**Kick-off: six-axis machining arm**

We machine large aluminium castings and composite mouldings that don't fit our milling machines. We need a floor-mounted six-axis industrial arm that carries a milling spindle round them. Sister workshops want the same arm, so plan for 40 a year.

**Work**
- Payload is 220 kg. Its centre lies 300 mm in front of the tool face, on the flange axis. A side-mounted spindle puts it 180 mm off that axis and at most 150 mm in front.
- Reach is 2.6 m from the vertical axis to the wrist centre.
- The arm must work all the way round its base.
- The three main axes reach at least 35°/s, and the wrist axes 80°/s.
- The tool must not jump when the cutting force reverses.

**Interfaces**
- The tool face follows ISO 9409-1-125-6-M10.
- The base stands within a 1,200 mm square steel floor plate, flat within 0.3 mm. We drill the plate to suit. Turning parts may overhang it.
- Supply is 400 V three-phase. The control cabinet is a separate job, and its cables must unplug at the base.

**Conditions**
- Expect chips, dust and coolant mist, two shifts a day.
- Long cables must not hang along the arm, where they catch on the work.
- If the control fails at full speed, the three main axes must still stop mechanically.
- Our own fitters do the upkeep with hand tools. They must be able to grease the large bearings from outside.

**Limits**
- The arm weighs no more than 4.5 t, for our crane.
- Works cost is no more than EUR 150,000 without the cabinet. Forty a year won't pay for special drives or expensive tooling.

Processes and suppliers are open.

## Design

**1. What each axis has to hold**

The worst case is the arm stretched out level.

- **Shoulder.** The payload's centre lies 1,025 + 1,165 + 260 + 300 = 2,750 mm out, so it needs 220 × 9.81 × 2.75 = 5.9 kNm. I estimate the moving links at 2,130 kg, centred 0.8 m out, which adds 16.7 kNm. The total is 22.6 kNm.
- **Elbow.** The payload needs 220 × 9.81 × 1.725 = 3.7 kNm. An estimated 710 kg at 0.6 m adds 4.2 kNm, for 7.9 kNm in all.
- **Roll and bend.** 220 × 9.81 × 0.56 = 1.21 kNm, plus the wrist's own weight.
- **Flange.** 220 × 9.81 × 0.18 = 388 Nm.

**2. A plain serial arm, without a counterweight**

The shoulder stands 410 mm in front of axis 1. The upper arm is 1,025 mm long, and the wrist centre lies 1,155 mm along the forearm, offset by 150 mm.

A counterweight would relieve the shoulder. To balance 16.7 kNm on a 1 m lever it weighs 1.7 t, which takes a 3.7 t arm to 5.4 t. The crane limit rules it out, so the motors carry the weight.

**3. Two pinions on a ring gear, for axes 1 to 3**

A single central reducer for the shoulder would have to give 24 kNm and would fill the space that the cables need. A single pinion would need a 4.4 kNm reducer and leave the mesh's play. With 0.5 mm of backlash at 330 mm radius, the wrist moves 0.5 × 2,190 / 330 = 3.3 mm.

Two pinions can be driven against each other by the control, which closes the gap. At full load both push the same way, and each reducer carries half. The teeth can stay hobbed and induction-hardened without grinding, which saves cost.

| Axis | Motors × Nm | Total ratio | Rated torque at 85% | Speed |
|---|---|---|---|---|
| Swivel | 2 × 14 | 31 × 8.5 | 6.3 kNm | 79°/s |
| Shoulder | 2 × 32 | 81 × 5.5 | 24.2 kNm | 40°/s |
| Elbow | 2 × 14 | 81 × 4.3 | 8.3 kNm | 60°/s |
| Roll | 6 | 147 × 1.75 | 1.31 kNm | 93°/s |
| Bend | 6 | 258 | 1.32 kNm | 93°/s |
| Flange | 3.2 | 150 | 408 Nm | 160°/s |

Peak torque is twice the rated. I estimate the stretched arm's inertia about axis 1 at 6,600 kg m², so 12.5 kNm brings it to speed in about 0.7 s.

The shoulder teeth are module 6 and 64 mm wide. Each pinion carries 24.2 / 0.33 / 2 = 36.7 kN, for about 1,130 MPa of contact stress. Every pinion on a ring gear has a nose in a needle bearing, so it does not overhang its reducer.

**4. Joints held on both sides**

The shoulder runs in two crossed-roller bearings, 350 × 540 × 45, with their centres 685 mm apart. The elbow has two of 210 × 380 × 40, 470 mm apart. The arm's centre of gravity thus stays between its bearings. A 3.5 mm shim on the near side is ground to suit, so that the two bearings don't strain each other.

Axis 1 turns on a 580 × 790 slewing ring. Sixteen M16 screws hold the base. The level arm tips it with about 32 kNm. When it points over one foot, each of the four screws in the foot behind takes 32 / 0.856 / 4 = 9.3 kN.

**5. Taking up play in the roll axis, and a fork for the wrist**

The roll axis has a single drive, so no second pinion can take up its play. A thin second gear is therefore sprung against the roll gear: ten springs × 1,110 N × 0.13 m = 1.44 kNm, which is more than the rated torque.

The wrist body is held in a fork, with the reducer on one side and a support bearing on the other. That bearing and its seal sit in a removable cartridge, so they go in after the wrist body.

**6. Stopping a full turn**

A fixed lug against a pin in the base would stop axis 1 at ±164°, because pin and lug take up 16° on each side. Instead the pin drags a slide along a channel until it meets a buffer, 17.5° from the middle. That gives ±180° and 1.5° of overrun.

The energy is ½ × 6,600 × 1.38² = 6.3 kJ. The buffer takes it in 60 mm, at ½ × 210 kN × 60 mm. On shoulder and elbow, two opposed dogs under the ring gear meet two lugs in the arm together, so the buffers' forces form a couple and don't push the bearings sideways.

**7. Making forty a year**

- **Large links and gear cases:** ductile iron, cored sand castings, milled. Patterns are affordable at this volume. Hollow links, with walls of 18 to 24 mm in the four largest, keep the mass down. Welded boxes would need many formed plates for the same rounded shapes.
- **Shoulder trunnions:** ductile iron castings. Those of the elbow are turned from 42CrMo4 tube.
- **Ring gears:** flame-cut 42CrMo4, milled, hobbed and hardened. The pinions are turned from the same steel.
- **Shoulder and elbow covers:** sand-cast A356. The wrist cap and the two rings that hold the roll and flange seals are turned from 6061-T6.
- **Flat lids:** laser-cut S235 or 5052-H32.
- **Bought:** motors with brakes, reducers, bearings, seals, encoders, buffers, sockets and glands. Nine motors come in only four sizes.

**8. Cables, sensors and dirt**

The trunk rises through axis 1 and passes through the hollow shoulder and elbow. The wrist's harness runs down a roll shaft with a 60 mm bore. Clamps on posts guide the bundles at the main joints. Two power sockets and one signal socket unplug at the base.

Each axis has an encoder at its output, so wind-up in the gearing is measured.

Axis 1 is closed by a V-ring and a guard, and the other axes by shaft seals. Nipples feed the crossed-roller bearings of axes 1 to 4. The four of the slewing ring are reached through one plug in the turret.

**9. Assembly**

1. Anchor the base, then fit its stop pin, board and sockets.
2. Fit slide, buffers, slewing ring and gear under the turret, lower it and screw it up from below.
3. Build each swivel, shoulder and elbow pinion with its reducer on the bench. Insert the unit, then add its motor.
4. Lower the upper arm over the turret's drum. Fit trunnions and bearings from both sides, then gear, case and drives.
5. Repeat at the elbow with the forearm.
6. Set the roll pinion and its reducer in the forearm. Build the roll drum, fork and sprung gears aside and bolt them on. Release the two winding screws through the forearm's windows, then add the roll motor.
7. Lay the arm's harness and close its split glands.
8. Fit the wrist body. Tighten the bend reducer only after the support bearing has lined it up.
9. Lay the wrist's harness, fit the tool flange, grease and cover.

**10. Check against the brief**

- **Payload: not shown yet.** The shoulder, elbow and flange drives have only 5 to 7% in reserve, before any cutting force. The shoulder has 24.2 kNm for 22.6, the elbow 8.3 for 7.9 and the flange 408 Nm for 388. Roll and bend keep about 100 Nm for the wrist's own weight. The link weights are estimates, so holding current is to be tested. So is the flange reducer's own bearing, which the payload tilts with 220 × 9.81 × 0.395 = 0.85 kNm. Before release, the links' and wrist's weights must be taken from the model, and the cutting force asked of the buyer. A shortfall calls for larger motors and reducers.
- **Reach: met, 2,596 mm** with the shoulder at its 85° limit, which rounds to 2.6 m.
- **All the way round: met, ±180°.**
- **Speed: met by gearing,** 40°/s at the slowest main axis and 93°/s at the slowest wrist axis.
- **No jump on reversal: to be tested.** Above 1.44 kNm the roll mesh can open, and near full load the paired motors push together and no longer bias the main axes. The load at which each mesh opens must be worked out, and cutting kept below it. Nothing takes up play in the bend and flange reducers, so their orders must limit it.
- **Tool face: met,** six M10 on a 125 mm circle.
- **Floor plate: met for size.** The base reaches 542 mm from its centre, against 600, before the cabinet's plugs go in. How far 0.3 mm of unevenness warps the slewing ring's seat is still to be worked out; the feet may need shims.
- **Supply and unplugging: met,** with 400 V motors, two power sockets and one signal socket.
- **Chips and mist: to be tested.**
- **Cables: met for the long runs.** Jacketed motor leads of 230 to 610 mm remain outside. If the work can catch them, they need guards, which aren't in the model.
- **Mechanical stops: not yet met.** The energy sum for axis 1 leaves out any push from motors that are still driving. At peak torque they add 12.5 kNm / 0.213 m × 60 mm = 3.5 kJ, so the buffer would have to take 9.8 kJ instead of 6.3. On the shoulder, peak torque and weight alone press with (48.4 + 22.6) / 0.304 = 234 kN, as much as the whole blow for which its buffers are sized. Before release, the buffers of all three main axes, and the parts that they press on, must be sized anew with this push included, which may take more room in turret and arm. They are then to be tested. With the elbow's buffers fully squeezed, I estimate only 4 mm between forearm and arm.
- **Greasing from outside: met** for the crossed-roller bearings of axes 1 to 4.
- **Hand tools: met for lids, plugs and glands,** which take keys and spanners. A shoulder reducer weighs 67.5 kg and needs a hoist too.
- **Mass: met on estimate,** 3.7 to 3.9 t.
- **Cost: not costed.** Catalogue reducers, four motor sizes, sand castings and unground teeth serve it. Quotes must show whether it keeps to EUR 150,000.

Two risks remain. The shoulder teeth work near the limit of hardened steel, so their life needs a test. Peak torque raises their stress to 1,600 MPa, without load factors. Their life at two shifts a day must be calculated first, and the teeth widened if it falls short. The turret's thick hub beside the stop channel may shrink. The foundry therefore sets iron chills against it in the core, settles the feeders on the first pour, and tests that casting's hub with ultrasound before it pours more. The model still has the buffers, and the parts that they press on, sized without the motors' push.

design.py (build123d, millimetres) builds the pieces and their assembly, and ends with product, the parts list, where each made piece names the folder of its shop programs. Its other words: bodies: what moves as one, the first standing still; joins: how the copies of a body hold; joints: a tree, each at 0 in the pose drawn; stops: copies that meet at the end of a range; couples: gears, screws, belts and cables; followers: pushed along until they touch; order: each copy with the way it comes from, and how far; show: about six seconds of the product at work; stands: false if it is held, hung or bolted down; mounted: what a wall, door or bench holds; pushed: stays until it is moved on; yearly: how many are made in a year; spec: the ratings, loads, sizes and flows of such a product; drives: what moves each axis; tools: tool points with their payload; harnesses: wires and cables with their ends, holds and runs, cut to length. Part 1 of 5:

FILE: design.py
"""Six-axis machining robot, 220 kg at 2.6 m: iron links, ring gears, and paired pinion drives on the main axes."""

import math
from typing import NamedTuple

from build123d import *


# ---------------------------------------------------------------- kinds of sizes

class Bolts(NamedTuple):
    """A pattern of screws; grip lies between the heads and the tapped face."""
    size: int
    length: int
    grip: float
    spots: tuple
    kind: str = "Cap screw"


class Dowel(NamedTuple):
    name: str
    d: int
    length: int


class Holes(NamedTuple):
    """Like holes, which run down the z of at."""
    at: Location
    spots: tuple
    d: float
    depth: float
    thread: float = 0
    pitch: float = 0
    thread_depth: float = 0
    sink_d: float = 0
    sink: float = 0
    ream: bool = False
    mouth: float = 0


class Seat(NamedTuple):
    """A ring that is machined out of a blank, from its floor up; wall is "bore", "spigot" or none."""
    at: Location
    outer: float
    inner: float
    height: float = 6
    wall: str = ""


class Pocket(NamedTuple):
    """A milled pocket under the face at, long along y."""
    at: Location
    width: float
    length: float
    depth: float
    corner: float = 3


class Groove(NamedTuple):
    """An arc that is milled from its floor up: about the z of at, even about x, and open at both ends."""
    at: Location
    radii: tuple
    span: float
    height: float


class Turned(NamedTuple):
    """A round piece from z = start: steps of (diameter, z where the step ends), with the end diameter on a cone."""
    start: float
    outside: tuple
    inside: tuple = ()


class Gear(NamedTuple):
    module: int
    teeth: int
    width: float
    backlash: float = 0.25
    shift: float = 0

    @property
    def radius(self):
        return self.module * self.teeth / 2

    @property
    def tip(self):
        return self.module * (self.teeth + 2 + 2 * self.shift)


class Bearing(NamedTuple):
    bore: int
    outer: int
    width: int
    inner_bolts: Bolts = None
    outer_bolts: Bolts = None


class Needles(NamedTuple):
    """A needle bearing, which parts on the raceway of its inner ring."""
    bore: int
    raceway: int
    outer: int
    width: int


class Buffer(NamedTuple):
    """A polyurethane block on a steel plate, which lies on z = 0; length is that of both."""
    width: int
    height: int
    length: int
    bolts: Bolts


class Dog(NamedTuple):
    """A sector under a ring gear, with a nose of that depth between two buffers; their middles lie on radius, at angle to either side of x."""
    radii: tuple
    span: int
    depth: int
    radius: int
    angle: int
    buffer: Buffer
    bolts: Bolts
    dowels: tuple


class Motor(NamedTuple):
    side: int
    length: int
    pilot: int
    shaft: int
    shaft_length: int
    socket: int
    bolts: Bolts


class Rating(NamedTuple):
    """What a motor gives without end; for seconds it gives PEAK times the torque, at PEAK times the current."""
    torque: float
    rpm: int
    amps: float
    grams: int


class Gland(NamedTuple):
    thread: int
    across: int
    bundle: float


class Reducer(NamedTuple):
    """Mounting face at z = 0, output below it, input offset along x."""
    pilot: int
    pilot_depth: int
    output: int
    reach: int
    flange: int
    flats: tuple
    flange_height: int
    cover: int
    cover_height: int
    offset: int
    neck: int
    top: int  # the motor's face, or the middle of the angle head
    motor: Motor
    bolts: Bolts
    output_bolts: Bolts = None
    elbow: int = 0  # y of the motor's face on an angle head
    output_dowels: tuple = ()


class Pivot(NamedTuple):
    """Shoulder or elbow; heights run along the axis from the arm's middle plane."""
    radius: int
    chamber: int
    hub_face: int
    hub_bore: int
    gap: int
    seat: int
    face: int
    cover: int
    collar: int
    bore: int
    spigot: int
    mount: int
    bell: tuple
    bearing: Bearing
    gear: Gear
    pinion: Gear
    reducer: Reducer
    gear_bolts: Bolts
    case_bolts: Bolts
    cover_bolts: Bolts
    hub_dowels: tuple
    gear_dowels: tuple
    nose_bearing: Needles
    sweep: tuple  # of the gear, as the arm sees it
    dog: Dog
    grease_angles: tuple  # of the near and the far bearing's nipple

    @property
    def dogs_at(self):
        return [turn(angle - sum(self.sweep) / 2) for angle in (180, 0)]

    @property
    def seat_depth(self):
        return math.ceil(self.bearing.width / 2) + 5

    @property
    def case_dowels(self):
        return ring(self.radius + self.chamber, 2)

    @property
    def scale_bolts(self):
        return lid_screws(ring(self.bearing.bore - SCALE_WEB, 6, 30))

    @property
    def scale_face(self):
        return self.seat + self.bearing.width + 1 + BRACKET_SCREWS.grip + (HEAD_SIZE[2] + SCALE_WIDTH) / 2 - self.scale_bolts.grip

    @property
    def centres(self):
        return self.gear.radius + self.pinion.radius

    @property
    def gear_face(self):
        return self.face + CASE_FLOOR + 4

    @property
    def lid(self):
        return math.ceil(self.gear_face + self.gear.width) + 4 + CASE_WALL


class Plate(NamedTuple):
    length: int
    width: int
    corner: int
    bolts: Bolts


def polar(radius, angle):
    return radius * math.cos(math.radians(angle)), radius * math.sin(math.radians(angle))


def ring(circle, count, start=0):
    return tuple(polar(circle / 2, start + 360 * k / count) for k in range(count))


def fan(circle, *angles):
    return tuple(polar(circle / 2, side * angle) for side in (1, -1) for angle in angles)


def border(length, width, along=2, across=2):
    return tuple((length * (i / (along - 1) - 0.5), width * (k / (across - 1) - 0.5)) for i in range(along) for k in range(across)
                 if i in (0, along - 1) or k in (0, across - 1))


def play(d):
    """The clearance of a spigot in a milled seat, which outlasts the scatter of both."""
    return WIDE_PLAY if d > 300 else WIDE_PLAY / 2


def eased(d):
    return d - play(d)


def lid_screws(spots):
    return Bolts(5, 12, 4, spots, "Button screw")


# ---------------------------------------------------------------- sizes

# Cap screws are class 12.9; screws, posts and plugs go in with thread locker, and flat joints with liquid gasket
PITCH = {3: 0.5, 4: 0.7, 5: 0.8, 6: 1, 8: 1.25, 10: 1.5, 12: 1.75, 16: 2, 20: 2.5}
CLEARANCE = {3: 3.4, 4: 4.5, 5: 5.5, 6: 6.6, 8: 9, 10: 11, 12: 13.5, 16: 17.5}
COUNTERBORE = {5: 10, 6: 11, 8: 15, 10: 17.5, 12: 20, 16: 26}
HEAD = {3: 5.5, 4: 7, 5: 8.5, 6: 10, 8: 13, 10: 16, 12: 18, 16: 24}
BUTTON_HEAD = {5: (9.5, 2.75), 8: (14, 4.4)}
SHOULDER_THREAD = 13  # the length of an ISO 7379 screw's M8 end
HEX_KEY = {3: 2.5, 4: 3, 5: 4, 6: 5, 8: 6, 10: 8, 12: 10, 16: 14}
STOCK, LEAD_IN, PLAY, DRAFT = 4, 0.8, 0.04, 1.2  # machining stock, chamfers, clearance of a ground spigot, degrees
WIDE_PLAY, TIGHT, SHRINK = 0.2, 0.02, 0.09  # clearance of a large milled spigot; interference of ball bearings, and of scale rings on ground seats
JOURNAL_FIT, NOSE_SEAT_FIT = 0.02, 0.03  # interference of needle bearings: m6 journals, bored P7 seats; their clearance is C4
SQUEEZE, SPOT_FACE = 0.3, 2  # of a seal's lip and jacket; depth of the seat under a screw's head on a cast face
SLOPE = math.tan(math.radians(DRAFT))
PRESSURE_ANGLE = 20
CENTRE = ((0, 0),)

SHOULDER_OFFSET, SHOULDER_HEIGHT, ARM_LENGTH = 410, 1000, 1025
ROLL_OFFSET, FOREARM_LENGTH, TOOL_FACE = 150, 1155, 260
SWIVEL, LEAN, ELBOW_ANGLE, ROLL_ANGLE, BEND_ANGLE = -49, 12, -3.5, 4, 17
LIMITS = {"swivel": (-180, 180), "shoulder": (-42, 85), "elbow": (-85, 55), "roll": (-300, 300), "bend": (-120, 120), "flange": (-300, 300)}
RANGES = {axis: [end - pose for end in LIMITS[axis]] for axis, pose in zip(LIMITS, (0, LEAN, ELBOW_ANGLE, ROLL_ANGLE, BEND_ANGLE, 0))}
OVERRUN = 1.5  # the buffers of axes 1 to 3 meet so many degrees past the range; they are of 60 Shore D, and give 35% under 35 MPa
RATIOS, EFFICIENCY = {"swivel": 31, "shoulder": 81, "elbow": 81, "roll": 147, "bend": 258, "flange": 150}, 0.85  # of the reducers
RATINGS, PEAK = {"Large": Rating(32, 3000, 20, 29000), "Medium": Rating(14, 3500, 10, 13000),
                 "Small": Rating(6, 4000, 5, 7500), "Flange": Rating(3.2, 4000, 3, 4200)}, 2  # wound for 300 V or less at that speed

# Frames whose z points to the near side, the far side, forward, backward and down
HOME, NEAR, FAR, FRONT, BACK, DOWN = Location(), Rot(90, 0, 0), Rot(-90, 0, 0), Rot(0, 90, 0), Rot(0, -90, 0), Rot(180, 0, 0)
SIDES = (NEAR, FAR)

# Servo motors and reducers
# The motors' faces are IEC 60072 flanges 165, 130 and 100, and the 80 frame's pilot of 70 on a circle of 90
MOTOR_FLANGE, SOCKET_BACK, SOCKET_HEIGHT, OUTPUT_PILOT, INPUT_GEAR = 12, 26, 16, 40, 30
LARGE_MOTOR = Motor(145, 275, 130, 32, 58, 40, Bolts(10, 30, MOTOR_FLANGE, ring(165, 4, 45)))
MEDIUM_MOTOR = Motor(112, 218, 110, 24, 50, 23, Bolts(8, 25, MOTOR_FLANGE, ring(130, 4, 45)))
SMALL_MOTOR = Motor(96, 190, 80, 19, 35, 17, Bolts(6, 22, MOTOR_FLANGE, ring(100, 4, 45)))
FLANGE_MOTOR = Motor(80, 150, 70, 14, 30, 17, Bolts(6, 22, MOTOR_FLANGE, ring(90, 4, 45)))
FLANGE_ANGLES = (42, 57, 72, 108, 123, 138)
OPEN_ANGLES = (90, *FLANGE_ANGLES[3:], -90, *(-angle for angle in FLANGE_ANGLES))  # those that an angle head leaves free
LARGE_REDUCER = Reducer(270, 55, 230, 68, 350, (150, 150), 42, 270, 92, 120, 100, 152, LARGE_MOTOR,
                        Bolts(12, 50, 30, tuple(polar(158, angle) for angle in OPEN_ANGLES)), Bolts(12, 40, 20, ring(160, 12)),
                        elbow=165, output_dowels=ring(156, 2, 15))
MEDIUM_REDUCER = Reducer(180, 40, 160, 50, 266, (115, 115), 36, 208, 76, 95, 76, 168, MEDIUM_MOTOR,
                         Bolts(10, 50, 32, fan(236, *FLANGE_ANGLES)), Bolts(10, 30, 16, ring(132, 8)))
BEND_REDUCER = MEDIUM_REDUCER._replace(pilot=200, output=178, cover=216, motor=SMALL_MOTOR, top=115, elbow=-115,
                                       bolts=MEDIUM_REDUCER.bolts._replace(spots=tuple(polar(118, -angle) for angle in OPEN_ANGLES)))
ROLL_REDUCER = Reducer(90, 15, 80, 47, 210, (62, 92), 20, 122, 96, 60, 76, 120, SMALL_MOTOR, Bolts(10, 30, 14, fan(180, 62, 90, 118)), output_dowels=ring(50, 2))
FLANGE_REDUCER = Reducer(130, 35, 110, 30, 160, (80, 80), 20, 0, 0, 0, 0, 0, FLANGE_MOTOR,
                         Bolts(6, 30, 20, ring(146, 12, 15)), Bolts(10, 35, 22, ring(58, 6)))
LARGE_BELL = ((165, 45), (140, 120), (95, 146))  # pinion housings: radius, and how far below the mounting face it begins
MEDIUM_BELL, ELBOW_BELL = ((108, 35), (97, 85), (72, 124)), ((123, 62), (72, 104))
BELL_BEAD = 30  # on the flat of each swivel housing
BELL_RIB, BELL_RIB_WIDTH = ((90, -2), (174, -2), (190, -100, 60), (190, -160, 10), (90, -230)), 24  # along the top of the shoulder's upper housing

# Base
BASE_RADIUS, BASE_SHOULDER, NECK_RADIUS, NECK_FOOT = 428, 112, 345, 255
BASE_FLANGE, FLANGE_UNDER, BASE_TOP, BASE_SPIGOT, BASE_MOUTH = 395, 332, 372, 3, 235
BASE_WALL, BASE_FLOOR, RIB, RIB_COUNT = 24, 24, 18, 8
FOOT_ANGLES, FOOT_WIDTH, FOOT_REACH, FOOT_HEIGHT, NICHE_BACK = (45, 135, 225, 315), 200, 462, 36, 388
NECK_PAD, NECK_PAD_ANGLE, NECK_PAD_SPAN = 8, 292.5, 36
ANCHORS = Bolts(16, 60, FOOT_HEIGHT - SPOT_FACE, tuple((428, y) for y in (-69, -23, 23, 69)), "Anchor screw")  # into the floor plate
ACCESS_PLATE, ACCESS_FACE, ACCESS_HEIGHT = Plate(240, 170, 14, Bolts(8, 20, 6, border(204, 138), "Button screw")), 432, 150
BOX_REACH, BOX_WIDTH, BOX_TOP, TOWER_REACH, TOWER_WIDTH, TOWER_TOP = 465, 260, 226, 455, 120, 352
CONNECTOR_PLATE, CONNECTOR_FACE, CONNECTOR_HEIGHT = Plate(210, 166, 8, lid_screws(border(190, 146, 3, 3))), 434, 120
POWER_SOCKETS, POWER_CUTOUT, POWER_SCREWS = ((-52, 0), (52, 0)), (36, 113), Bolts(4, 8, 4, border(32, 130))  # heavy-duty size 24B
SIGNAL_SOCKET, SIGNAL_CUTOUT, SIGNAL_SCREWS = (0, 35), 20, Bolts(3, 8, 4, border(20, 20))  # M23 flange socket
PIN_BLOCK, PIN_BAR, PIN_AT, PIN_SCREWS = (28, 64), (104, 20), 438, Bolts(8, 35, 20, ((0, -21), (0, 21)))
MARK_PLATE = Plate(60, 28, 3, Bolts(5, 20, 10, ((-18, 0), (18, 0))))
BOARD, BOARD_AT, STANDOFF_HEIGHT = (130, 70, 1.6), (60, -150), 15
BOARD_SCREWS = Bolts(3, 6, BOARD[2], border(120, 60, 3, 2))
DRAIN_THREAD, DRAIN_ANGLE = 12, 165  # level with the floor

# Axis 1
SLEW_LIFT = 5
SLEWING_RING = Bearing(580, 790, 72, Bolts(16, 80, 55, ring(622, 20)),
                       Bolts(12, 60, BASE_TOP - FLANGE_UNDER - SPOT_FACE, tuple(s for k, s in enumerate(ring(750, 48)) if k % 6 and k not in (1, 47))))
SLEW_SPLIT = (SLEWING_RING.bore + SLEWING_RING.outer) / 2
SWIVEL_GEAR, SWIVEL_PINION, SWIVEL_GEAR_BORE = Gear(5, 170, 59), Gear(5, 20, 61), 700
SWIVEL_GEAR_BOLTS, SWIVEL_GEAR_DOWELS = Bolts(12, 65, 46, ring(750, 20, 9)), ring(750, 2)
SWIVEL_GEAR_FACE = BASE_TOP + SLEWING_RING.width
HUB_FACE = SWIVEL_GEAR_FACE + SLEW_LIFT
NOSE_BEARING, NOSE_SEAT = Needles(30, 35, 47, 17), 421
KEY_HOLE, KEY_HOLES = 19, ring(622, 2, 70)  # a key reaches the inner ring's screws through the base's deck
# The base's pin drags a slide along a channel in the turret until that meets a buffer, so that axis 1 has its whole turn.
# The stretched, loaded arm brings 6.3 kJ at full speed, which the buffer takes in 60 mm with 210 kN.
STOP_RADIUS, STOP_FACE, STOP_PIN = 235, HUB_FACE - 10, Turned(-75, ((60 + 2 * TIGHT, 0), (66, 46)))
SLIDE_HEIGHT, SLIDE_PLAY, SLIDE_NOSE, SLIDE_TOUCH = 80, 1.2, (44, 39), 16  # the pin lies in the nose's hollow flank so many degrees off its middle
CHANNEL_WIDTH, CHANNEL_DEPTH, CHANNEL_SPAN, CHANNEL_WALL, INNER_WALL_SPAN = 70, SLIDE_HEIGHT + SLIDE_PLAY, 152, 20, 100
STOP_TRAVEL = SLIDE_TOUCH + OVERRUN
SWIVEL_BUFFER = Buffer(80, 75, 180, Bolts(8, 20, 6, ((-20, 0), (20, 0)), "Button screw"))
SWIVEL_BUFFER_RADIUS, SWIVEL_BUFFER_ANGLE, BUFFER_FOOT, STOP_LUG = 213, 80, 36, 55
KEEPER_SLOT_SPAN = 94
KEEPER_SCREWS = Bolts(10, 35, 15, fan(2 * STOP_RADIUS - CHANNEL_WIDTH - CHANNEL_WALL, *range(6, INNER_WALL_SPAN // 2, 13))
                      + fan(2 * STOP_RADIUS + CHANNEL_WIDTH + CHANNEL_WALL, *range(6, CHANNEL_SPAN // 2, 13)))

# Turret
SKIRT_RADIUS, SKIRT_BOTTOM, SKIRT_TOP, DECK_RADIUS, DECK, TURRET_WALL = 466, 390, 530, 385, 612, 24
HUB_RADIUS, PEDESTAL_BACK, PEDESTAL_HALF, PEDESTAL_CORNER, PEDESTAL_TOP = 338, -280, 245, 135, 830
PEDESTAL_FLARE, FLARE_HEIGHT, FLARE_FRONT = 20, 100, 230
DRUM_RADIUS, HUMP_AT, HUMP_RADIUS = 345, (150, 262), 112
HUMP_FLAT = 1370  # it stands on this while its underside is milled
SWIVEL_DRIVE_ANGLES, SWIVEL_MOUNT, NOSE_BOTTOM = (217, 143), 632, 408
HATCH, HATCH_X, HATCH_GLANDS = Plate(210, 270, 24, lid_screws(border(182, 242, 3, 3))), -95, ((-30, -80), (-30, 80))
LUG_FACE, LUG_HEIGHT = 482, 484
GREASE_COVER, GREASE_PORT, GREASE_PORT_AT = Plate(80, 80, 40, lid_screws(ring(64, 6))), 44, (*polar(422, 241), DECK)
GUARD_GAP, V_RING, V_RING_LIP = 1.5, (6.5, 8), 1  # they close the skirt under the gear
V_RING_GRIP = 0.7  # it is sold with a smaller bore, and stretched by about 6% over the slewing ring
GUARD_SCREWS = lid_screws(ring(2 * SKIRT_RADIUS - TURRET_WALL, 20, 9))._replace(grip=5.5)

# Shoulder and elbow
CASE_FLOOR, CASE_WALL, COVER_WALL, CHEEK_WEB, HUB_WALL, SEAL_SECTION, SEAL_WIDTH = 28, 14, 8, 26, 32, 20, 20
SHIM = 3.5  # ground to suit, so that the two bearings of a pivot do not strain each other
CASE_ANGLES = tuple(first + 15 * k for first in (7.5, 127.5) for k in range(4))
# Two opposed dogs on each ring gear meet two lugs of the far cheek together, so the bearings take none of the blow. The loaded arm, falling at
# full speed, squeezes the shoulder's pair of buffers by 21 mm with 230 kN, and the elbow's by 12 mm with 155 kN
DOG_HEIGHT, DOG_RELIEF, BUFFER_SCREWS = 80, 3, Bolts(6, 12, 5, ((0, -20), (0, 20)))
SHOULDER_DOG = Dog((181, 268), 56, 105, 304, 14, Buffer(60, 70, 80, BUFFER_SCREWS), Bolts(16, 60, 32, fan(496, 10) + fan(400, 21)), fan(490, 22))
ELBOW_DOG = Dog((111, 188), 70, 114, 207, 10, Buffer(30, 80, 40, BUFFER_SCREWS), Bolts(16, 60, 32, fan(336, 12) + fan(260, 26)), fan(330, 24))
SHOULDER = Pivot(370, 341, 255, 310, 265, 320, 425, 482, 410, 226, 260, 665, LARGE_BELL,
                 Bearing(350, 540, 45, Bolts(12, 120, 97, ring(385, 24)), Bolts(12, 55, 32, ring(505, 24, 180 / 24))),
                 Gear(6, 110, 64, shift=-0.4), Gear(6, 20, 67, shift=0.4), LARGE_REDUCER,
                 Bolts(16, 70, 42, ring(306, 16)), Bolts(10, 110, 92, fan(708, *CASE_ANGLES)), Bolts(6, 50, 38, ring(716, 18, 2)),
                 fan(385, 37.5, 142.5), fan(306, 56, 124), Needles(50, 58, 72, 22), tuple(-end for end in LIMITS["shoulder"][::-1]),
                 SHOULDER_DOG, (210, 90))
ELBOW = Pivot(254, 227, 160, 180, 170, 215, 325, 378, 270, 130, 150, 518, ELBOW_BELL,
              Bearing(210, 380, 40, Bolts(12, 100, 82, ring(240, 16)), Bolts(12, 50, 27, ring(350, 16, 180 / 16))),
              Gear(5, 86, 49), Gear(5, 20, 52), MEDIUM_REDUCER,
              Bolts(12, 55, 36, tuple(s for k, s in enumerate(ring(182, 18)) if k % 6)), Bolts(10, 100, 82, fan(478, *CASE_ANGLES)),
              Bolts(6, 50, 38, ring(484, 12, 18)), fan(240, 79), ring(180, 3), Needles(35, 42, 55, 20), LIMITS["elbow"], ELBOW_DOG, (135, -90))
DOWEL, DRIVE_DOWEL, SMALL_DOWEL = Dowel("Dowel", 10, 24), Dowel("Drive dowel", 16, 40), Dowel("Small dowel", 6, 12)
STOP_DOWEL, STOP_DOWEL_FIT, STOP_DOWEL_SLIP = Dowel("Stop dowel", 20, 50), 0.015, 0.05  # m6; blind holes in gear and dog shut it in
GAUGE_SEAT = (8, 10)  # one on each side of each joint: a gauge between the two brings the axis back to its calibrated angle
CASE_GLANDS = {SHOULDER: ((55, -50), (-55, 50)), ELBOW: ((-24, 36), (-24, -36))}

# Upper arm: x and z of its back and front edges
ARM_BACK = ((-394, 190), (-402, 330), (-388, 553), (-348, 771), (-308, 903))
ARM_FRONT = ((188, 810), (183, 690), (192, 560), (212, 440), (238, 335))
ARM_WIDE, ARM_NARROW, ARM_WAIST, ARM_WALL, ARM_EDGE = 420, 302, (440, 765), 20, 16
ARM_SLANT = math.degrees(math.atan2(ARM_WIDE - ARM_NARROW, ARM_WAIST[1] - ARM_WAIST[0]))
ARCH_CROWN, ARCH_SIDE, ARCH_FLAT = 503, 442, 45
SCOOP_HEIGHT, SCOOP_TILT, SCOOP_DEPTH, SCOOP_RADII = 738, 25, 118, (218, 90)
ELBOW_SQUEEZE = 4  # the elbow's buffers stop the loaded forearm within so many degrees
BELLY_RADIUS, BELLY_OFFSET, BELLY_REACH = 188, 75, (292, 400)  # the cheeks' inner edges are eased for the folded forearm's belly
PORT_COVER, PORT, PORT_X, PORT_HEIGHT = Plate(146, 146, 73, lid_screws(ring(126, 6, 30))), 100, (-268, -77, 114), 560
ARM_PAD, ARM_PAD_HEIGHT = Plate(132, 42, 4, Bolts(5, 20, 10, ((-50, 0), (50, 0)))), 412
EYE_BOSS_ANGLE, EYE_BOSS_Y = 42, 232
CROWN_PAD, CROWN_PAD_ANGLE, CROWN_PAD_Y, BELL_RELIEF = 60, -102, -256, 130

# Forearm, about the roll axis: x, half width, bottom, top, fullness
FOREARM_ROWS = ((-150, 120, -290, 36, 4), (-70, 144, -322, 95, 4), (10, 152, -338, 132, 4), (90, 154, -338, 158, 3.8),
                (170, 155, -320, 178, 3.4), (250, 176, -276, 192, 2.8), (335, 194, -226, 198, 2.3), (420, 198, -201, 198, 2.05),
                (462, 198, -199, 198, 2), (505, 198, -198, 198, 2))
BARREL_RADIUS, FOREARM_WALL, FOREARM_END, FOREARM_RADIUS, FOREARM_BORE = 244, 18, 525, 201, 348
FOREARM_PLATE, FOREARM_PLATE_AT = Plate(206, 100, 6, lid_screws(border(188, 82, 5, 3))), (388, 10, 202)
BARREL_FLAT, HOUSING_PAD = 240, ((230, 350), (290, 303), (150, 216))  # it stands on these while it is milled
TOP_PADS = (((165, 235), (0, 60), (150, 220)), ((410, 480), (-6, 54), (150, 218)))
DRUM_EAR_AT, DRUM_EAR_RADIUS, DRUM_EAR_LENGTH = (120, -181), 32, 66
DRUM_EAR_LEAN = 24  # the ear leans forward, and lies along the upper arm when the elbow is folded
GREASE_BOSS_AT, GREASE_BOSS_RIB = (325, 4, 216), (150, 80, 14)  # the rib's length, height and thickness
ROLL_GEAR, ROLL_PINION, ROLL_GEAR_FACE, ROLL_GEAR_RECESS = Gear(4, 84, 29, 0.18), Gear(4, 48, 48, 0.18), 308, 4
ROLL_DRIVE_ANGLE, ROLL_MOUNT, ROLL_HOUSING, ROLL_HOUSING_LENGTH, ROLL_NOSE_LENGTH = 44, 394, 115, 179, 257
ROLL_HUB, ROLL_RECESS, ROLL_FLOOR, TOOTH_LEAD_IN, CAST_GAP = 50, 8, 167, 2, 5  # CAST_GAP: between what turns and a cast face
ROLL_TIE_SCREW = Bolts(12, 160, 134, CENTRE)  # draws the pinion onto the reducer's output, and is driven through the nose's plug hole
# Ten springs of 1,110 N turn a second, thin gear against the roll gear with 1,450 N m, so both flanks of the pinion bear up to the rated torque
BIAS_GEAR, BIAS_CIRCLE = ROLL_GEAR._replace(width=15.7), 180
BIAS_SCREWS = Bolts(8, 29, 16, ring(BIAS_CIRCLE, 5, 54), "Shoulder screw")
SPRING, SPRING_WIRE, SPRING_COILS, SPRING_FREE, SPRING_FITTED, SPRING_COUNT, SPRING_RADIUS = 20, 4, 8, 62, 48, 10, 130
# Two cone-point screws in the bias gear, driven into countersinks of the roll gear, hold the teeth in line until they are in mesh;
# they are then backed off and locked through the forearm's windows
WINDING_SCREWS, WINDING_CONE, WINDING_BACKED_OFF = Bolts(12, 25, 0, ring(200, 2)), 4.5, 3

# Roll drum
DRUM_FLANGE, ROLL_DRUM_RADIUS, ROLL_DRUM_END, ROLL_DRUM_WALL, DRUM_PAD = 550, 156, 798, 16, 182
DRUM_PAD_FOOT = (64, 46)  # the pads' sides slope to this half width, so far under their faces
DRUM_BOLTS = Bolts(10, 35, 14, tuple(s for s in ring(374, 36, 5) if abs(s[1]) > 55))
DRUM_DOWEL = (polar(187, 90),)
DRUM_PLATE, DRUM_PLATE_X = Plate(240, 88, 5, lid_screws(border(224, 72, 7, 3))), 676
ROLL_BEARING = Bearing(115, 240, 28, Bolts(8, 80, 66, ring(139, 12)), Bolts(8, 35, 19, ring(217, 12)))
ROLL_SEAL, SEAL_RING_SCREWS = Bearing(160, 185, 10), lid_screws(ring(280, 12))._replace(grip=3)
ROLL_FACE = ROLL_DRUM_END - 12
ROLL_SEAT = ROLL_FACE - ROLL_BEARING.width
STEADY_BEARING, STEADY_SEAT, DRUM_SPIGOT = Bearing(110, 150, 20), 539, 8
ROLL_SHAFT_END, ROLL_SHAFT_TAIL, ROLL_SHAFT_BORE = ROLL_GEAR_FACE + ROLL_GEAR.width - ROLL_GEAR_RECESS, 105, 60
ROLL_GEAR_BOLTS = Bolts(10, 45, ROLL_GEAR.width - ROLL_GEAR_RECESS, ring(85, 12))

# Fork, about the wrist centre
FORK_ROOT, FORK_ROOT_WALL = ROLL_FACE - FOREARM_LENGTH, 40
FORK_BACK, FORK_THROAT, FORK_GAP, FORK_HEIGHT, FORK_HALF, FORK_SIDE = -350, -222, 103, 162, 112, 132
FORK_BOSS, BEND_MOUNT, CAP_RADIUS, CAP_SEAM, CAP_BOTTOM, FORK_WEB = 125, 175, 133, -205, -234, -140
FORK_PLATE, FORK_PLATE_X, FORK_PLATE_WAIST = Plate(96, 188, 10, lid_screws(((-36, 82), (36, 82), (-28, 0), (36, 0), (-36, -82), (36, -82)))), -294, 10
BOSS_PLATE, BOSS_PLATE_HEIGHT = Plate(110, 48, 4, lid_screws(border(94, 32, 3, 2))), 134
THROAT_COVER, THROAT_FACE, THROAT_WINDOW = Plate(196, 196, 98, lid_screws(fan(180, 45, 90, 135))), -228, 160
CAP_BOLTS, CAP_WALL, CAP_SPIGOT = Bolts(5, 16, 6, ring(246, 8, 22.5)), 5, 228
HUB_BOLTS, TRUNNION_BOLTS = Bolts(12, 40, 20, ring(76, 8)), Bolts(6, 20, 10, ring(128, 8, 22.5))
HUB_DOWEL, BEND_SEAL = (polar(62, 22.5),), Bearing(145, 165, 12)
# Seal and support bearing sit in a cartridge: with cap, clamp and scale off, two screws jack it out, and the wrist body stays in the fork
CARTRIDGE, CARTRIDGE_FLANGE, CARTRIDGE_CIRCLE, JACK_ANGLE = 174, 202, 188, 50
CARTRIDGE_SCREWS, JACK_SPOTS = Bolts(6, 22, 14, fan(CARTRIDGE_CIRCLE, 25, 75, 150)), ring(CARTRIDGE_CIRCLE, 2, JACK_ANGLE)
CARTRIDGE_SEAT, BEND_BEARING_SEAT = FORK_WEB + CARTRIDGE_SCREWS.grip, 20  # the second lies so far under the wrist body
BEND_SCALE_SCREWS, BEND_SCALE_HUB = lid_screws(ring(97, 6, 30)), 18
BEND_FLOAT = 0.5  # the reducer locates the wrist, so the bearing's inner ring floats so far each way between shoulder and scale hub

# Wrist body and tool flange
WRIST_BACK, WRIST_HALF, WRIST_FACE, WRIST_TAIL, WRIST_WALL, WRIST_BORE = -185, 96, 98, 78, 14, 100
WRIST_RADIUS, WRIST_FRONT, WRIST_MOUTH, FLANGE_MOUNT, NOSE_RING = 108, 222, 174, 165, 14
WRIST_PLATES = {"Rear wrist plate": (Plate(122, 112, 22, lid_screws(border(96, 86, 2, 3))), -106),
                "Middle wrist plate": (Plate(142, 122, 4, lid_screws(border(126, 106, 3, 3))), 30),
                "Front wrist plate": (Plate(114, 122, 4, lid_screws(border(96, 106, 3, 3))), 162)}
NOSE_BOLTS, FLANGE_SEAL = Bolts(5, 16, 8, fan(200, 18, 54, 126, 162)), Bearing(110, 130, 12)
NOSE_PLUG, NOSE_PLUG_X, BOSS_PLUG = Bolts(10, 12, 0, CENTRE), 207, Bolts(5, 12, 0, CENTRE, "Button screw")
TOOL_FLANGE, TOOL_FLANGE_HEIGHT = 180, 22
TOOL_CIRCLE, TOOL_PILOT, TOOL_REGISTER, TOOL_THREAD = 125, 80, 160, 10  # ISO 9409-1-125-6-M10
TOOL_STEP, TOOL_SPOT_FACE = 8, (20, 1.5)
PILOT_FIT, REGISTER_FIT = 0.015, 0.03  # the middles of H7 and h8
LEAD_GROOVE, LEAD_GROOVE_ANGLE = 88, 36

# Output encoders and cable holders
SCALE_SECTION, SCALE_WIDTH, SCALE_WEB, HEAD_SIZE, HEAD_GAP = 8, 20, 20, (16, 36, 16), 1
HEAD_OFFSET = SCALE_SECTION + HEAD_GAP + HEAD_SIZE[0] / 2
WRIST_SCALE = 158
WRIST_HEAD = WRIST_SCALE / 2 + HEAD_OFFSET - SCALE_SECTION
HEAD_SCREWS = Bolts(4, 22, HEAD_SIZE[2], ((0, -11), (0, 11)))
HEAD_SPACER = Plate(*HEAD_SIZE[:2], 2, HEAD_SCREWS._replace(grip=4))
SPACED_HEAD_SCREWS = HEAD_SCREWS._replace(length=30, grip=HEAD_SIZE[2] + HEAD_SPACER.bolts.grip)
BRACKET_SPAN, BRACKET_FOOT = 88, (14, 60)
BRACKET_SCREWS, BRACKET_DOWELS = Bolts(5, 16, 6, ((BRACKET_SPAN, -22), (BRACKET_SPAN, 22))), ((BRACKET_SPAN, -10), (BRACKET_SPAN, 10))
HEAD_CARRIER, CARRIER_DOWELS = ((-37, 7), (-28, 28), (0, 6)), ((-29, -12), (-29, 12))
CARRIER_SCREWS = Bolts(5, 35, BASE_WALL + BASE_SPIGOT, ((-17, -20), (-17, 20)))
POST, POST_THREAD, POST_STUD, POST_RELIEF, LONG_POST, SHORT_POST = 22, 16, 20, (13, 4), 232, 44
POST_HOLES, CLAMP_STUD, CLAMP_NECK, CLAMP_WALL, CLAMP_WIDTH = {LONG_POST: (92, 140, 220), SHORT_POST: (14, 32)}, (6, 10), 0.5, 4, 20
BASE_POSTS, DRUM_POST, CHEEK_POST, CHEEK_CLAMP_TILT = {"sockets": (215, 43), "board": (45, -100)}, (0, 214), 35, 30
BARREL_POSTS = {"barrel": (-170, -40, 0), "forearm": (130, 100, 180)}  # with the way in which the clamp points
GUIDE_ARCH, GUIDE_WINDOW, GUIDE_ARCH_AT = (14, 52, 25), (26, 13), (325, 0, -211)
EARTH_THREAD, EARTH_STUD, EARTH_COLLAR, EARTH_SPOTS = 8, 12, 5, ((270, 150, BASE_FLOOR), (270, -150, BASE_FLOOR), (415, 95, BOX_TOP))
PLATE_EARTH = (0, -45)
GRUB_THREAD, GRUB_LENGTH = 6, 8
PLUG_THREAD, FINE_PITCH, HOIST_THREAD = 24, 1.5, 20
NIPPLE_THREAD, NIPPLE_PITCH, NIPPLE_STUD = 10, 1, 5.5  # DIN 71412 A
GREASE_GROOVE, GREASE_HOLE = (4, 1), 3  # round the outer ring of a crossed roller bearing, and from there to its rollers
# Glands and clamps are split, and each gland's hole passes the plug of its lead; those that lead outside close on its round jacket
GLAND_SIZES = {"Medium": Gland(36, 41, 15), "Small": Gland(32, 36, 12), "Fork": Gland(32, 36, 19)}
ENTRY_FLANGE, ENTRY_HOLE, ENTRY_BUNDLE = Plate(90, 90, 8, Bolts(5, 20, 10, border(72, 72))), 68, 18
CLAMP_SIZES = {"Trunk": (45, 32), "Arm": (31, 24), "Branch": (22, 20), "Roll": (19, 18), "Wrist": (13, 36)}  # bundle, and its middle above the foot

# The links' frames
BASE = Pos(0, 0, ANCHORS.length - ANCHORS.grip)  # on the floor plate that takes the anchor screws
TURRET = BASE * Rot(0, 0, SWIVEL)
DRUM_AT, ELBOW_AT, BARREL_AT = Pos(SHOULDER_OFFSET, 0, SHOULDER_HEIGHT), Pos(0, 0, ARM_LENGTH), Pos(0, 0, -ROLL_OFFSET)
ARM = TURRET * DRUM_AT * Rot(0, LEAN, 0)
FOREARM = ARM * ELBOW_AT * Rot(0, ELBOW_ANGLE, 0) * Pos(0, 0, ROLL_OFFSET)
ROLL = FOREARM * Rot(ROLL_ANGLE, 0, 0)
FORK = ROLL * Pos(FOREARM_LENGTH, 0, 0)
WRIST = FORK * Rot(0, 0, BEND_ANGLE)


# ---------------------------------------------------------------- features

def up(z):
    return Pos(0, 0, z)


def turn(angle):
    return Rot(0, 0, angle)


def outline(corners):
    """A polygon; a corner's third number is its radius, or if negative its chamfer."""
    with BuildSketch() as sketch:
        with BuildLine():
            Polyline([corner[:2] for corner in corners], close=True)
        make_face()
        for x, y, size in (corner for corner in corners if len(corner) == 3):
            (fillet if size > 0 else chamfer)(sketch.vertices().sort_by_distance((x, y, 0))[0], abs(size))
    return sketch.sketch


def spun(corners):
    """The outline of (radius, z) corners, revolved about z."""
    with BuildPart() as body:
        revolve(Plane.XZ * outline(corners), Axis.Z)
    return body.part


def spindle(corners):
    """A body about y that is the same to both sides; corners of (radius, y) run outward from the middle."""
    other = [(r, -y, *rest) for r, y, *rest in corners if y][::-1]
    return FAR * turn(90) * spun([(0, other[0][1]), *other, *corners, (0, corners[-1][1])])


def rod(d, z0, z1):
    return Solid.make_cylinder(d / 2, z1 - z0, Plane.XY.offset(z0))


def block(xs, ys, zs, edge=0):
    with BuildPart() as body:
        with Locations((xs[0], ys[0], zs[0])):
            Box(xs[1] - xs[0], ys[1] - ys[0], zs[1] - zs[0], align=Align.MIN)
        if edge:
            fillet(body.edges(), edge)
    return body.part


def slab(plate, z0, z1, grow=0):
    """A plate's outline, grown or shrunk: the plate itself, its pad or its window."""
    with BuildPart() as body:
        with BuildSketch(Plane.XY.offset(z0)):
            if 2 * plate.corner == plate.length:
                Circle(plate.corner + grow)
            else:
                RectangleRounded(plate.length + 2 * grow, plate.width + 2 * grow, plate.corner + grow if grow >= 0 else 10)
        extrude(amount=z1 - z0)
    return body.part


def band(radius, width):
    return radius - width / 2, radius + width / 2


def sector(radii, span, z0, z1):
    """Part of a ring about z, even about x."""
    with BuildPart() as body:
        revolve(Plane.XZ * outline([(radii[0], z0), (radii[1], z0), (radii[1], z1), (radii[0], z1)]), Axis.Z, span)
    return turn(-span / 2) * body.part


def grooved(groove):
    return groove.at * sector(groove.radii, groove.span, 0, groove.height + 1)


def tapped(at, bolts):
    pitch = PITCH[bolts.size]
    return threaded(at, bolts.spots, bolts.size, math.ceil(bolts.length - bolts.grip + 2 * pitch))


def threaded(at, spots, size, depth, pitch=0, mouth=0):
    pitch = pitch or PITCH[size]
    return Holes(at, spots, round(size - pitch, 1), math.ceil(depth + 3 * pitch), size, pitch, depth, mouth=mouth)


def cleared(at, bolts, through, under_head=None):
    """Clearance holes from the face at; counterbored where less than the wall lies under the heads."""
    sink = max(through - (under_head or bolts.grip), 0)
    return Holes(at, bolts.spots, CLEARANCE[bolts.size], through + 1, sink_d=COUNTERBORE[bolts.size] if sink else 0, sink=sink)


def reamed(at, spots, dowel=DOWEL, through=0):
    return Holes(at, spots, dowel.d, (through or dowel.length / 2) + 2, ream=True)


def stop_dowel_holes(at, dog, oversize=0):
    """The dowels are pressed into the dog, and slide into the gear, whose holes move in the quench."""
    return Holes(at, dog.dowels, STOP_DOWEL.d + oversize, STOP_DOWEL.length / 2 + PLAY, ream=True)


def gauge_seat(at):
    return Holes(at, CENTRE, *GAUGE_SEAT, ream=True)


def plug_hole(at, depth):
    return threaded(at, CENTRE, PLUG_THREAD, depth, FINE_PITCH, mouth=35)


def grease_way(at, depth):
    """A nipple's thread, whose drill runs on as the passage."""
    return threaded(at, CENTRE, NIPPLE_THREAD, 8, NIPPLE_PITCH)._replace(depth=depth)


def fixture_holes(at, spots, depth):
    """M6 holes by which a large piece is screwed to the machine's table; grub screws close those that lead outside"""
    return threaded(at, spots, GRUB_THREAD, depth)


def drill(groups):
    """Cuts the holes out of the part that is being built."""
    tools = []
    for holes in groups:
        r, wide = holes.d / 2, max(holes.thread, holes.d) / 2
        corners = [(0, 0.5), (wide, 0.5)]
        if holes.sink:
            corners = [(0, 0.5), (holes.sink_d / 2, 0.5), (holes.sink_d / 2, -holes.sink), (wide, -holes.sink)]
        if holes.mouth:
            corners = [(0, 0.5), (holes.mouth / 2 + 0.5, 0.5), (wide, wide - holes.mouth / 2)]
        if holes.thread:
            corners += [(wide, -holes.thread_depth), (r, -holes.thread_depth)]
        tool = spun([*corners, (r, -holes.depth), (0, -holes.depth - 0.6 * r * (not holes.ream))])
        tools += [holes.at * Pos(*spot) * tool for spot in holes.spots]
    add(tools, mode=Mode.SUBTRACT, clean=False)


def machine(seats):
    """Cuts the seats, with their lead-ins, out of the part that is being built."""
    tools = []
    for seat in seats:
        outer, inner, top, lip = seat.outer / 2, seat.inner / 2, seat.height + 1, LEAD_IN + 1
        outside = [(outer, top - lip), (outer + lip, top)] if seat.wall == "bore" else [(outer, top)]
        inside = [(inner - lip, top), (inner, top - lip)] if seat.wall == "spigot" else [(inner, top)]
        tools.append(seat.at * spun([(inner, 0), (outer, 0), *outside, *inside]))
    add(tools, mode=Mode.SUBTRACT)


def bore(mouth, d, depth, ledge=22):
    return Seat(mouth * up(-depth), d, max(d - 2 * ledge, 0), depth, "bore")


def contour(start, steps, side):
    """The (radius, z) corners of a turned outside (side 1) or inside (side -1), with a lead-in on each edge."""
    corners, z0 = [], start
    for k, (d, z1, *taper) in enumerate(steps):
        r, lip = d / 2, d / 2 - side * LEAD_IN
        first, last = (d > 0 and (not 0 <= n < len(steps) or side * (d - steps[n][0]) > 2 * LEAD_IN) for n in (k - 1, k + 1))
        corners += [(lip, z0), (r, z0 + LEAD_IN)] if first else [(r, z0)]
        corners += [(taper[0] / 2, z1)] if taper else [(r, z1 - LEAD_IN), (lip, z1)] if last else [(r, z1)]
        z0 = z1
    return list(dict.fromkeys(corners))


def turned(shape):
    inside = shape.inside or ((0, shape.outside[-1][1]),)
    return spun(contour(shape.start, shape.outside, 1) + contour(shape.start, inside, -1)[::-1])


def tooth_gaps(gear, z0, z1):
    """The gaps that a 20 degree hob leaves; the first is centred on x."""
    m, radius, alpha = gear.module, gear.radius, math.radians(PRESSURE_ANGLE)
    half, nose = math.pi * m / 4 + gear.backlash / 2, 0.2 * m

    def generated(across, depth, slope):
        depth -= gear.shift * m
        along = depth * math.tan(slope)
        return Vector(radius - depth, along).rotate(Axis.Z, math.degrees((across - along) / radius))

    corner = half - 1.25 * m * math.tan(alpha) - nose * math.tan(math.pi / 4 - alpha / 2)
    steep = math.pi / 2 - alpha
    root = [generated(corner + nose * math.sin(a), 1.25 * m - nose + nose * math.cos(a), a) for a in (0, 0.75 * steep, steep)]
    flank = [root[-1], *(generated(half - d * m * math.tan(alpha), d * m, steep) for d in (0.5, 0, -0.5, -1.1))]
    with BuildPart() as gap:
        with BuildSketch(Plane.XY.offset(z0)):
            with BuildLine():
                side = [ThreePointArc(*root), Spline(*flank)]
                mirror(side, Plane.XZ)
                Line(root[0], (root[0].X, -root[0].Y))
                Polyline(flank[-1], (radius + 2 * m, 0), (flank[-1].X, -flank[-1].Y))
            make_face()
        extrude(amount=z1 - z0, dir=(0, 0, 1))
    return [turn(360 * k / gear.teeth) * gap.part for k in range(gear.teeth)]


def flatted(d, flats, z0, z1):
    """A reducer's flange: round, with a flat at either end of x."""
    with BuildPart() as body:
        add(rod(d, z0, z1))
        add(block((-flats[0], flats[1]), (-d, d), (z0 - 1, z1 + 1)), mode=Mode.INTERSECT)
    return body.part


def bell_body(reducer, steps, length):
    """The stepped housing under a reducer, as cast."""
    corners, radius = [(0, STOCK), (reducer.flange / 2, STOCK)], reducer.flange / 2
    for smaller, depth in steps:
        corners += [(radius, -depth, -3), (smaller, -depth, -3)]
        radius = smaller
    with BuildPart() as body:
        add(spun([*corners, (radius, -length, -3), (0, -length)]))
        add(flatted(reducer.flange + 2, reducer.flats, -length - 1, STOCK + 1), mode=Mode.INTERSECT)
    return body.part


def bell_room(reducer, pinion, length):
    wide, narrow, step = reducer.output / 2 + 4, pinion.tip / 2 + 5, -reducer.reach - 38
    mouth, ledge = reducer.pilot / 2 - STOCK, -reducer.pilot_depth - 2
    return spun([(0, 30), (mouth, 30), (mouth, ledge), (wide, ledge), (wide, step), (narrow, step - 15), (narrow, -length, -3), (0, -length)])


def bell_seats(at, reducer):
    return [Seat(at, reducer.flange + 4, reducer.pilot - 20), bore(at, reducer.pilot, reducer.pilot_depth + 1)]


def nose_seat(floor, bearing):
    return Seat(floor, bearing.outer - NOSE_SEAT_FIT, 0, bearing.width + 1, "bore")


def nose_room(bearing):
    """The cored pocket of a nose bearing, which leaves the inner ring free."""
    return rod(bearing.outer - 7, -3, bearing.width + 8)


# ---------------------------------------------------------------- base

ACCESS_PADS = [turn(angle) * Pos(0, -ACCESS_FACE, ACCESS_HEIGHT) * NEAR for angle in (0, 180)]
CONNECTOR_PAD = turn(90) * Pos(0, -CONNECTOR_FACE, CONNECTOR_HEIGHT) * NEAR * turn(180)
PIN_PAD, BOARD_PAD = Pos(PIN_AT, 0, TOWER_TOP), Pos(*BOARD_AT, BASE_FLOOR)
BASE_MARK = turn(48) * Pos(0, -BASE_FLANGE - 2, (FLANGE_UNDER + BASE_TOP) / 2) * NEAR
SWIVEL_HEAD = turn(270) * Pos(SLEWING_RING.bore / 2 - HEAD_OFFSET, 0, BASE_TOP + BASE_SPIGOT)
STOP_PIN_AT = turn(SWIVEL + 180) * Pos(STOP_RADIUS, 0, BASE_TOP + BASE_SPIGOT)
STOP_BORE, STOP_BOSS, STOP_BOSS_DEPTH = STOP_PIN.outside[0][0] - 2 * TIGHT, 110, 2 - STOP_PIN.start
DRAIN_AT = turn(DRAIN_ANGLE) * Pos(BASE_RADIUS, 0, BASE_FLOOR + 5) * FRONT
BASE_SEATS = [Seat(DOWN, 2 * FOOT_REACH + 40, 2 * NECK_RADIUS - 20),
              Seat(up(BASE_TOP + BASE_SPIGOT), SLEW_SPLIT + 20, 2 * BASE_MOUTH - 10),
              Seat(up(BASE_TOP), 2 * BASE_FLANGE + 14, SLEW_SPLIT - WIDE_PLAY, BASE_SPIGOT, "spigot"),
              Seat(STOP_PIN_AT, STOP_BOSS + 8, 0), bore(STOP_PIN_AT, STOP_BORE, STOP_BOSS_DEPTH + 1)]
FLANGE_HOLES = cleared(up(BASE_TOP), SLEWING_RING.outer_bolts, BASE_TOP - FLANGE_UNDER, BASE_TOP - FLANGE_UNDER)
FLANGE_SPOT_FACES = [Seat(Pos(*spot, FLANGE_UNDER + SPOT_FACE) * DOWN, COUNTERBORE[SLEWING_RING.outer_bolts.size], 0, SPOT_FACE) for spot in FLANGE_HOLES.spots]
BASE_FIXTURE = [fixture_holes(up(BASE_FLOOR), ring(420, 6, 30), BASE_FLOOR)]
BASE_HOLES = [Holes(up(BASE_TOP + BASE_SPIGOT), KEY_HOLES, KEY_HOLE, BASE_WALL + 12), gauge_seat(turn(45) * Pos(BASE_FLANGE, 0, BASE_TOP - 18) * FRONT),
              *(cleared(turn(angle) * up(FOOT_HEIGHT), ANCHORS, FOOT_HEIGHT) for angle in FOOT_ANGLES),
              *(tapped(pad, ACCESS_PLATE.bolts) for pad in ACCESS_PADS), tapped(CONNECTOR_PAD, CONNECTOR_PLATE.bolts),
              tapped(PIN_PAD, PIN_SCREWS), tapped(BASE_MARK, MARK_PLATE.bolts),
              cleared(SWIVEL_HEAD, CARRIER_SCREWS, CARRIER_SCREWS.grip), reamed(SWIVEL_HEAD, CARRIER_DOWELS, SMALL_DOWEL),
              threaded(DRAIN_AT, CENTRE, DRAIN_THREAD, 13, FINE_PITCH)._replace(depth=40),
              threaded(BOARD_PAD, BOARD_SCREWS.spots, 3, 8), threaded(up(BASE_FLOOR), tuple(BASE_POSTS.values()), POST_THREAD, BASE_FLOOR),
              *(threaded(Pos(*spot), CENTRE, EARTH_THREAD, EARTH_STUD + 2) for spot in EARTH_SPOTS)]

def base_body():
    with BuildPart() as body:
        add(turn(10) * spun([(0, -STOCK), (BASE_RADIUS, -STOCK), (BASE_RADIUS - 3, BASE_SHOULDER, 30),
                             (NECK_RADIUS, NECK_FOOT, 20), (NECK_RADIUS, FLANGE_UNDER, 10), (BASE_FLANGE, FLANGE_UNDER, 3),
                             (BASE_FLANGE, BASE_TOP + STOCK), (SLEW_SPLIT / 2 + 8, BASE_TOP + STOCK),
                             (SLEW_SPLIT / 2 + STOCK, BASE_TOP + BASE_SPIGOT + STOCK), (0, BASE_TOP + BASE_SPIGOT + STOCK)]))
        rib = block((NECK_RADIUS - 15, BASE_FLANGE - 4), (-RIB / 2, RIB / 2), (BASE_SHOULDER, FLANGE_UNDER + 15), 5)
        add([turn(360 * k / RIB_COUNT) * rib for k in range(1, RIB_COUNT)])
        add(turn(NECK_PAD_ANGLE) * sector((NECK_RADIUS - 5, NECK_RADIUS + NECK_PAD), NECK_PAD_SPAN, NECK_FOOT + 8, FLANGE_UNDER + 5))
        niche = block((NICHE_BACK, FOOT_REACH + 40), (-FOOT_WIDTH / 2 - 4, FOOT_WIDTH / 2 + 4), (FOOT_HEIGHT - 20, 195), 16)
        foot = block((NECK_RADIUS + 10, FOOT_REACH), (-FOOT_WIDTH / 2 - 6, FOOT_WIDTH / 2 + 6), (-20, FOOT_HEIGHT), 7)
        add([turn(angle) * niche for angle in FOOT_ANGLES], mode=Mode.SUBTRACT)
        add([turn(angle) * foot for angle in FOOT_ANGLES])
        add([pad * slab(ACCESS_PLATE, -120, 0, 2) for pad in ACCESS_PADS])
        add(block((250, BOX_REACH), (-BOX_WIDTH / 2, BOX_WIDTH / 2), (-20, BOX_TOP), 8))
        add(block((250, TOWER_REACH), (-TOWER_WIDTH / 2, TOWER_WIDTH / 2), (BOX_TOP - 20, TOWER_TOP), 3))
        add(CONNECTOR_PAD * slab(CONNECTOR_PLATE, 0, 50, 3), mode=Mode.SUBTRACT)
        add(BASE_MARK * slab(MARK_PLATE, -10, 0, 1))
        split(bisect_by=Plane.XY.offset(-STOCK))
        add(spun([(0, 4), (NECK_RADIUS - 8, 4), (NECK_RADIUS + 2, -STOCK - 2), (0, -STOCK - 2)]), mode=Mode.SUBTRACT)
    return body.part


def base_room():
    wide, neck, roof = BASE_RADIUS - BASE_WALL - 3, NECK_RADIUS - BASE_WALL, BASE_TOP - BASE_WALL
    with BuildPart() as room:
        add(spun([(0, BASE_FLOOR), (wide, BASE_FLOOR, -8), (wide, BASE_SHOULDER - 6), (neck, NECK_FOOT - 6), (neck, roof, -8),
                  (BASE_MOUTH, roof, -4), (BASE_MOUTH, BASE_TOP + 30), (0, BASE_TOP + 30)]))
        niche = block((NICHE_BACK - BASE_WALL, FOOT_REACH + 40), (-FOOT_WIDTH / 2 - BASE_WALL, FOOT_WIDTH / 2 + BASE_WALL), (-40, 260), 30)
        add([turn(angle) * niche for angle in FOOT_ANGLES], mode=Mode.SUBTRACT)
        add([pad * slab(ACCESS_PLATE, -150, 20, -30) for pad in ACCESS_PADS])
        add(CONNECTOR_PAD * slab(CONNECTOR_PLATE, -150, 20, -18))
        add(block((250, TOWER_REACH - 45), (-TOWER_WIDTH / 2 + 22, TOWER_WIDTH / 2 - 22), (150, TOWER_TOP - 28), 10))
        add([STOP_PIN_AT * rod(STOP_BOSS, -STOP_BOSS_DEPTH, STOCK), STOP_PIN_AT * block((0, 95), (-40, 40), (2 - STOP_BOSS_DEPTH, -10))], mode=Mode.SUBTRACT)
        add(STOP_PIN_AT * rod(STOP_BORE - 2 * STOCK, -STOP_BOSS_DEPTH - 5, 10))
    return room.part


def make_base():
    with BuildPart() as base:
        add(base_body())
        add(base_room(), mode=Mode.SUBTRACT)
        machine(BASE_SEATS + FLANGE_SPOT_FACES)
        drill([*BASE_FIXTURE, FLANGE_HOLES, *BASE_HOLES])
    return base.part


# ---------------------------------------------------------------- turret

def hub_body(pivot, radius):
    """The drum that lies between two cheeks, with a raised face for each trunnion."""
    end, boss = pivot.hub_face - 3, pivot.collar / 2 + 4
    return spindle([(radius, 0), (radius - SLOPE * end, end, -5), (boss + 5, end), (boss, pivot.hub_face + STOCK)])


def hub_room(pivot, radius):
    end, mouth = pivot.hub_face - HUB_WALL, pivot.hub_bore / 2 - STOCK
    return spindle([(radius, end, -10), (mouth, end), (mouth, pivot.hub_face + 20)])


def hub_seats(at, pivot):
    faces = [at * side * up(pivot.hub_face) for side in SIDES]
    return [seat for face in faces for seat in (Seat(face, pivot.collar + 24, pivot.hub_bore - 20), bore(face, pivot.hub_bore, HUB_WALL + 1))]


def hub_holes(at, pivot):
    return [*(tapped(at * side * up(pivot.hub_face), pivot.bearing.inner_bolts) for side in SIDES),
            reamed(at * FAR * up(pivot.hub_face), pivot.hub_dowels, DRIVE_DOWEL)]


SWIVEL_MOUNTS = [Pos(*polar(SWIVEL_GEAR.radius + SWIVEL_PINION.radius, angle), SWIVEL_MOUNT) * turn(way)
                 for angle, way in zip(SWIVEL_DRIVE_ANGLES, (90, -90))]
HUMP = DRUM_AT * Pos(HUMP_AT[0], 0, HUMP_AT[1])
HOIST_PADS = [Pos(LUG_FACE, 0, LUG_HEIGHT) * FRONT, HUMP * Rot(0, 48, 0) * up(HUMP_RADIUS + 6)]
GUARD_PAD, STOP_PAD, GREASE_PAD = up(SKIRT_BOTTOM) * DOWN, up(STOP_FACE) * DOWN, Pos(*GREASE_PORT_AT)
HATCH_PAD = Pos(HATCH_X, 0, PEDESTAL_TOP)
SKIRT_PLUG = Pos(6, -SKIRT_RADIUS - 5, 444) * NEAR
NIPPLE_PLUG = turn(180) * Pos(SKIRT_RADIUS, 0, BASE_TOP + SLEWING_RING.width / 2 + 2) * FRONT  # it is swung to each nipple of the slewing ring
CHANNEL = Groove(STOP_PAD * up(-CHANNEL_DEPTH), band(STOP_RADIUS, CHANNEL_WIDTH), CHANNEL_SPAN + 2, CHANNEL_DEPTH)
SWIVEL_BUFFER_PADS = [turn(side * SWIVEL_BUFFER_ANGLE) * Pos(SWIVEL_BUFFER_RADIUS, side * SWIVEL_BUFFER.length / 2, STOP_FACE + SLIDE_HEIGHT / 2) * facing
                      for side, facing in ((-1, FAR * turn(180)), (1, NEAR))]
BUFFER_FOOT_AT = Pos(0, -SLIDE_HEIGHT / 2, -BUFFER_FOOT / 2) * NEAR
DRUM_POST_AT = DRUM_AT * FAR * turn(53) * Pos(*DRUM_POST, SHOULDER.hub_face - HUB_WALL) * DOWN
TURRET_SEATS = [Seat(up(SKIRT_BOTTOM) * DOWN, 2 * SKIRT_RADIUS + 8, 2 * (SKIRT_RADIUS - TURRET_WALL) - 8),
                Seat(STOP_PAD, SLEWING_RING.bore + 14, 2 * (CHANNEL.radii[0] - CHANNEL_WALL) - 8),
                Seat(up(HUB_FACE) * DOWN, 2 * HUB_RADIUS + 10, SLEWING_RING.bore - WIDE_PLAY, 10, "spigot"),
                *hub_seats(DRUM_AT, SHOULDER), *(seat for mount in SWIVEL_MOUNTS for seat in bell_seats(mount, MEDIUM_REDUCER)),
                *(nose_seat(mount * up(NOSE_SEAT - SWIVEL_MOUNT), NOSE_BEARING) for mount in SWIVEL_MOUNTS)]
TURRET_FIXTURE = [fixture_holes(HATCH_PAD, tuple((13 * k, y) for k in range(-3, 6) if k for y in (-121, 121)), TURRET_WALL + 3),
                  *(fixture_holes(DRUM_AT * side * up(SHOULDER.hub_face - 3), ring(540, 18), HUB_WALL) for side in SIDES)]
TURRET_HOLES = [tapped(up(HUB_FACE) * DOWN, SLEWING_RING.inner_bolts), *hub_holes(DRUM_AT, SHOULDER),
                *(tapped(mount, MEDIUM_REDUCER.bolts) for mount in SWIVEL_MOUNTS), tapped(HATCH_PAD, HATCH.bolts),
                *(threaded(pad, CENTRE, HOIST_THREAD, 48) for pad in HOIST_PADS), plug_hole(SKIRT_PLUG, 34), tapped(GUARD_PAD, GUARD_SCREWS),
                tapped(STOP_PAD, KEEPER_SCREWS), *(tapped(pad * BUFFER_FOOT_AT, SWIVEL_BUFFER.bolts) for pad in SWIVEL_BUFFER_PADS), plug_hole(NIPPLE_PLUG, 30),
                tapped(GREASE_PAD, GREASE_COVER.bolts), gauge_seat(turn(105) * Pos(SKIRT_RADIUS, 0, SKIRT_BOTTOM + 30) * FRONT),
                threaded(DRUM_POST_AT * DOWN * up(HUB_WALL), CENTRE, POST_THREAD, HUB_WALL + 4)]


def pedestal(inset, bottom):
    half, back, corner = PEDESTAL_HALF - inset, PEDESTAL_BACK + inset, PEDESTAL_CORNER - inset
    with BuildPart() as body:
        with BuildSketch(Plane.XY.offset(bottom)):
            add(outline([(back, -half, corner), (600, -half), (600, half), (back, half, corner)]))
            Circle(SKIRT_RADIUS - inset - 1, mode=Mode.INTERSECT)
        extrude(amount=PEDESTAL_TOP - inset - bottom)
        (chamfer if inset else fillet)(body.edges().group_by(Axis.Z)[-1], 14)
    return body.part


def pedestal_flare(inset):
    """The pedestal's back widens toward the deck."""
    with BuildPart() as flare:
        for z, grow in ((DECK, PEDESTAL_FLARE - inset), (DECK + FLARE_HEIGHT, -2 - inset)):
            with BuildSketch(Plane.XY.offset(z)), Locations(((FLARE_FRONT + PEDESTAL_BACK) / 2, 0)):
                RectangleRounded(FLARE_FRONT - PEDESTAL_BACK + 2 * grow, 2 * (PEDESTAL_HALF + grow), PEDESTAL_CORNER + grow)
        loft(ruled=True)
    return flare.part


def gusset(root, y0, y1):
    """A web from the skirt up to the front of the drum."""
    x, z = polar(DRUM_RADIUS - 12, -14 if root > SKIRT_RADIUS else -50)
    with BuildPart() as web:
        with BuildSketch(Plane.XZ.offset(-y1)):
            add(outline([(root - 40, SKIRT_TOP - 8), (root, SKIRT_TOP - 8), (SHOULDER_OFFSET + x, SHOULDER_HEIGHT + z), (root - 40, 800)]
                        if root < SKIRT_RADIUS else
                        [(440, SKIRT_TOP - 14), (root, SKIRT_TOP - 14), (688, 730, 500), (SHOULDER_OFFSET + x, SHOULDER_HEIGHT + z), (440, 800)]))
        extrude(amount=y1 - y0)
        fillet([e for e in web.edges().filter_by(Axis.Y, reverse=True) if min(v.X for v in e.vertices()) > root - 1], 4)
    return web.part
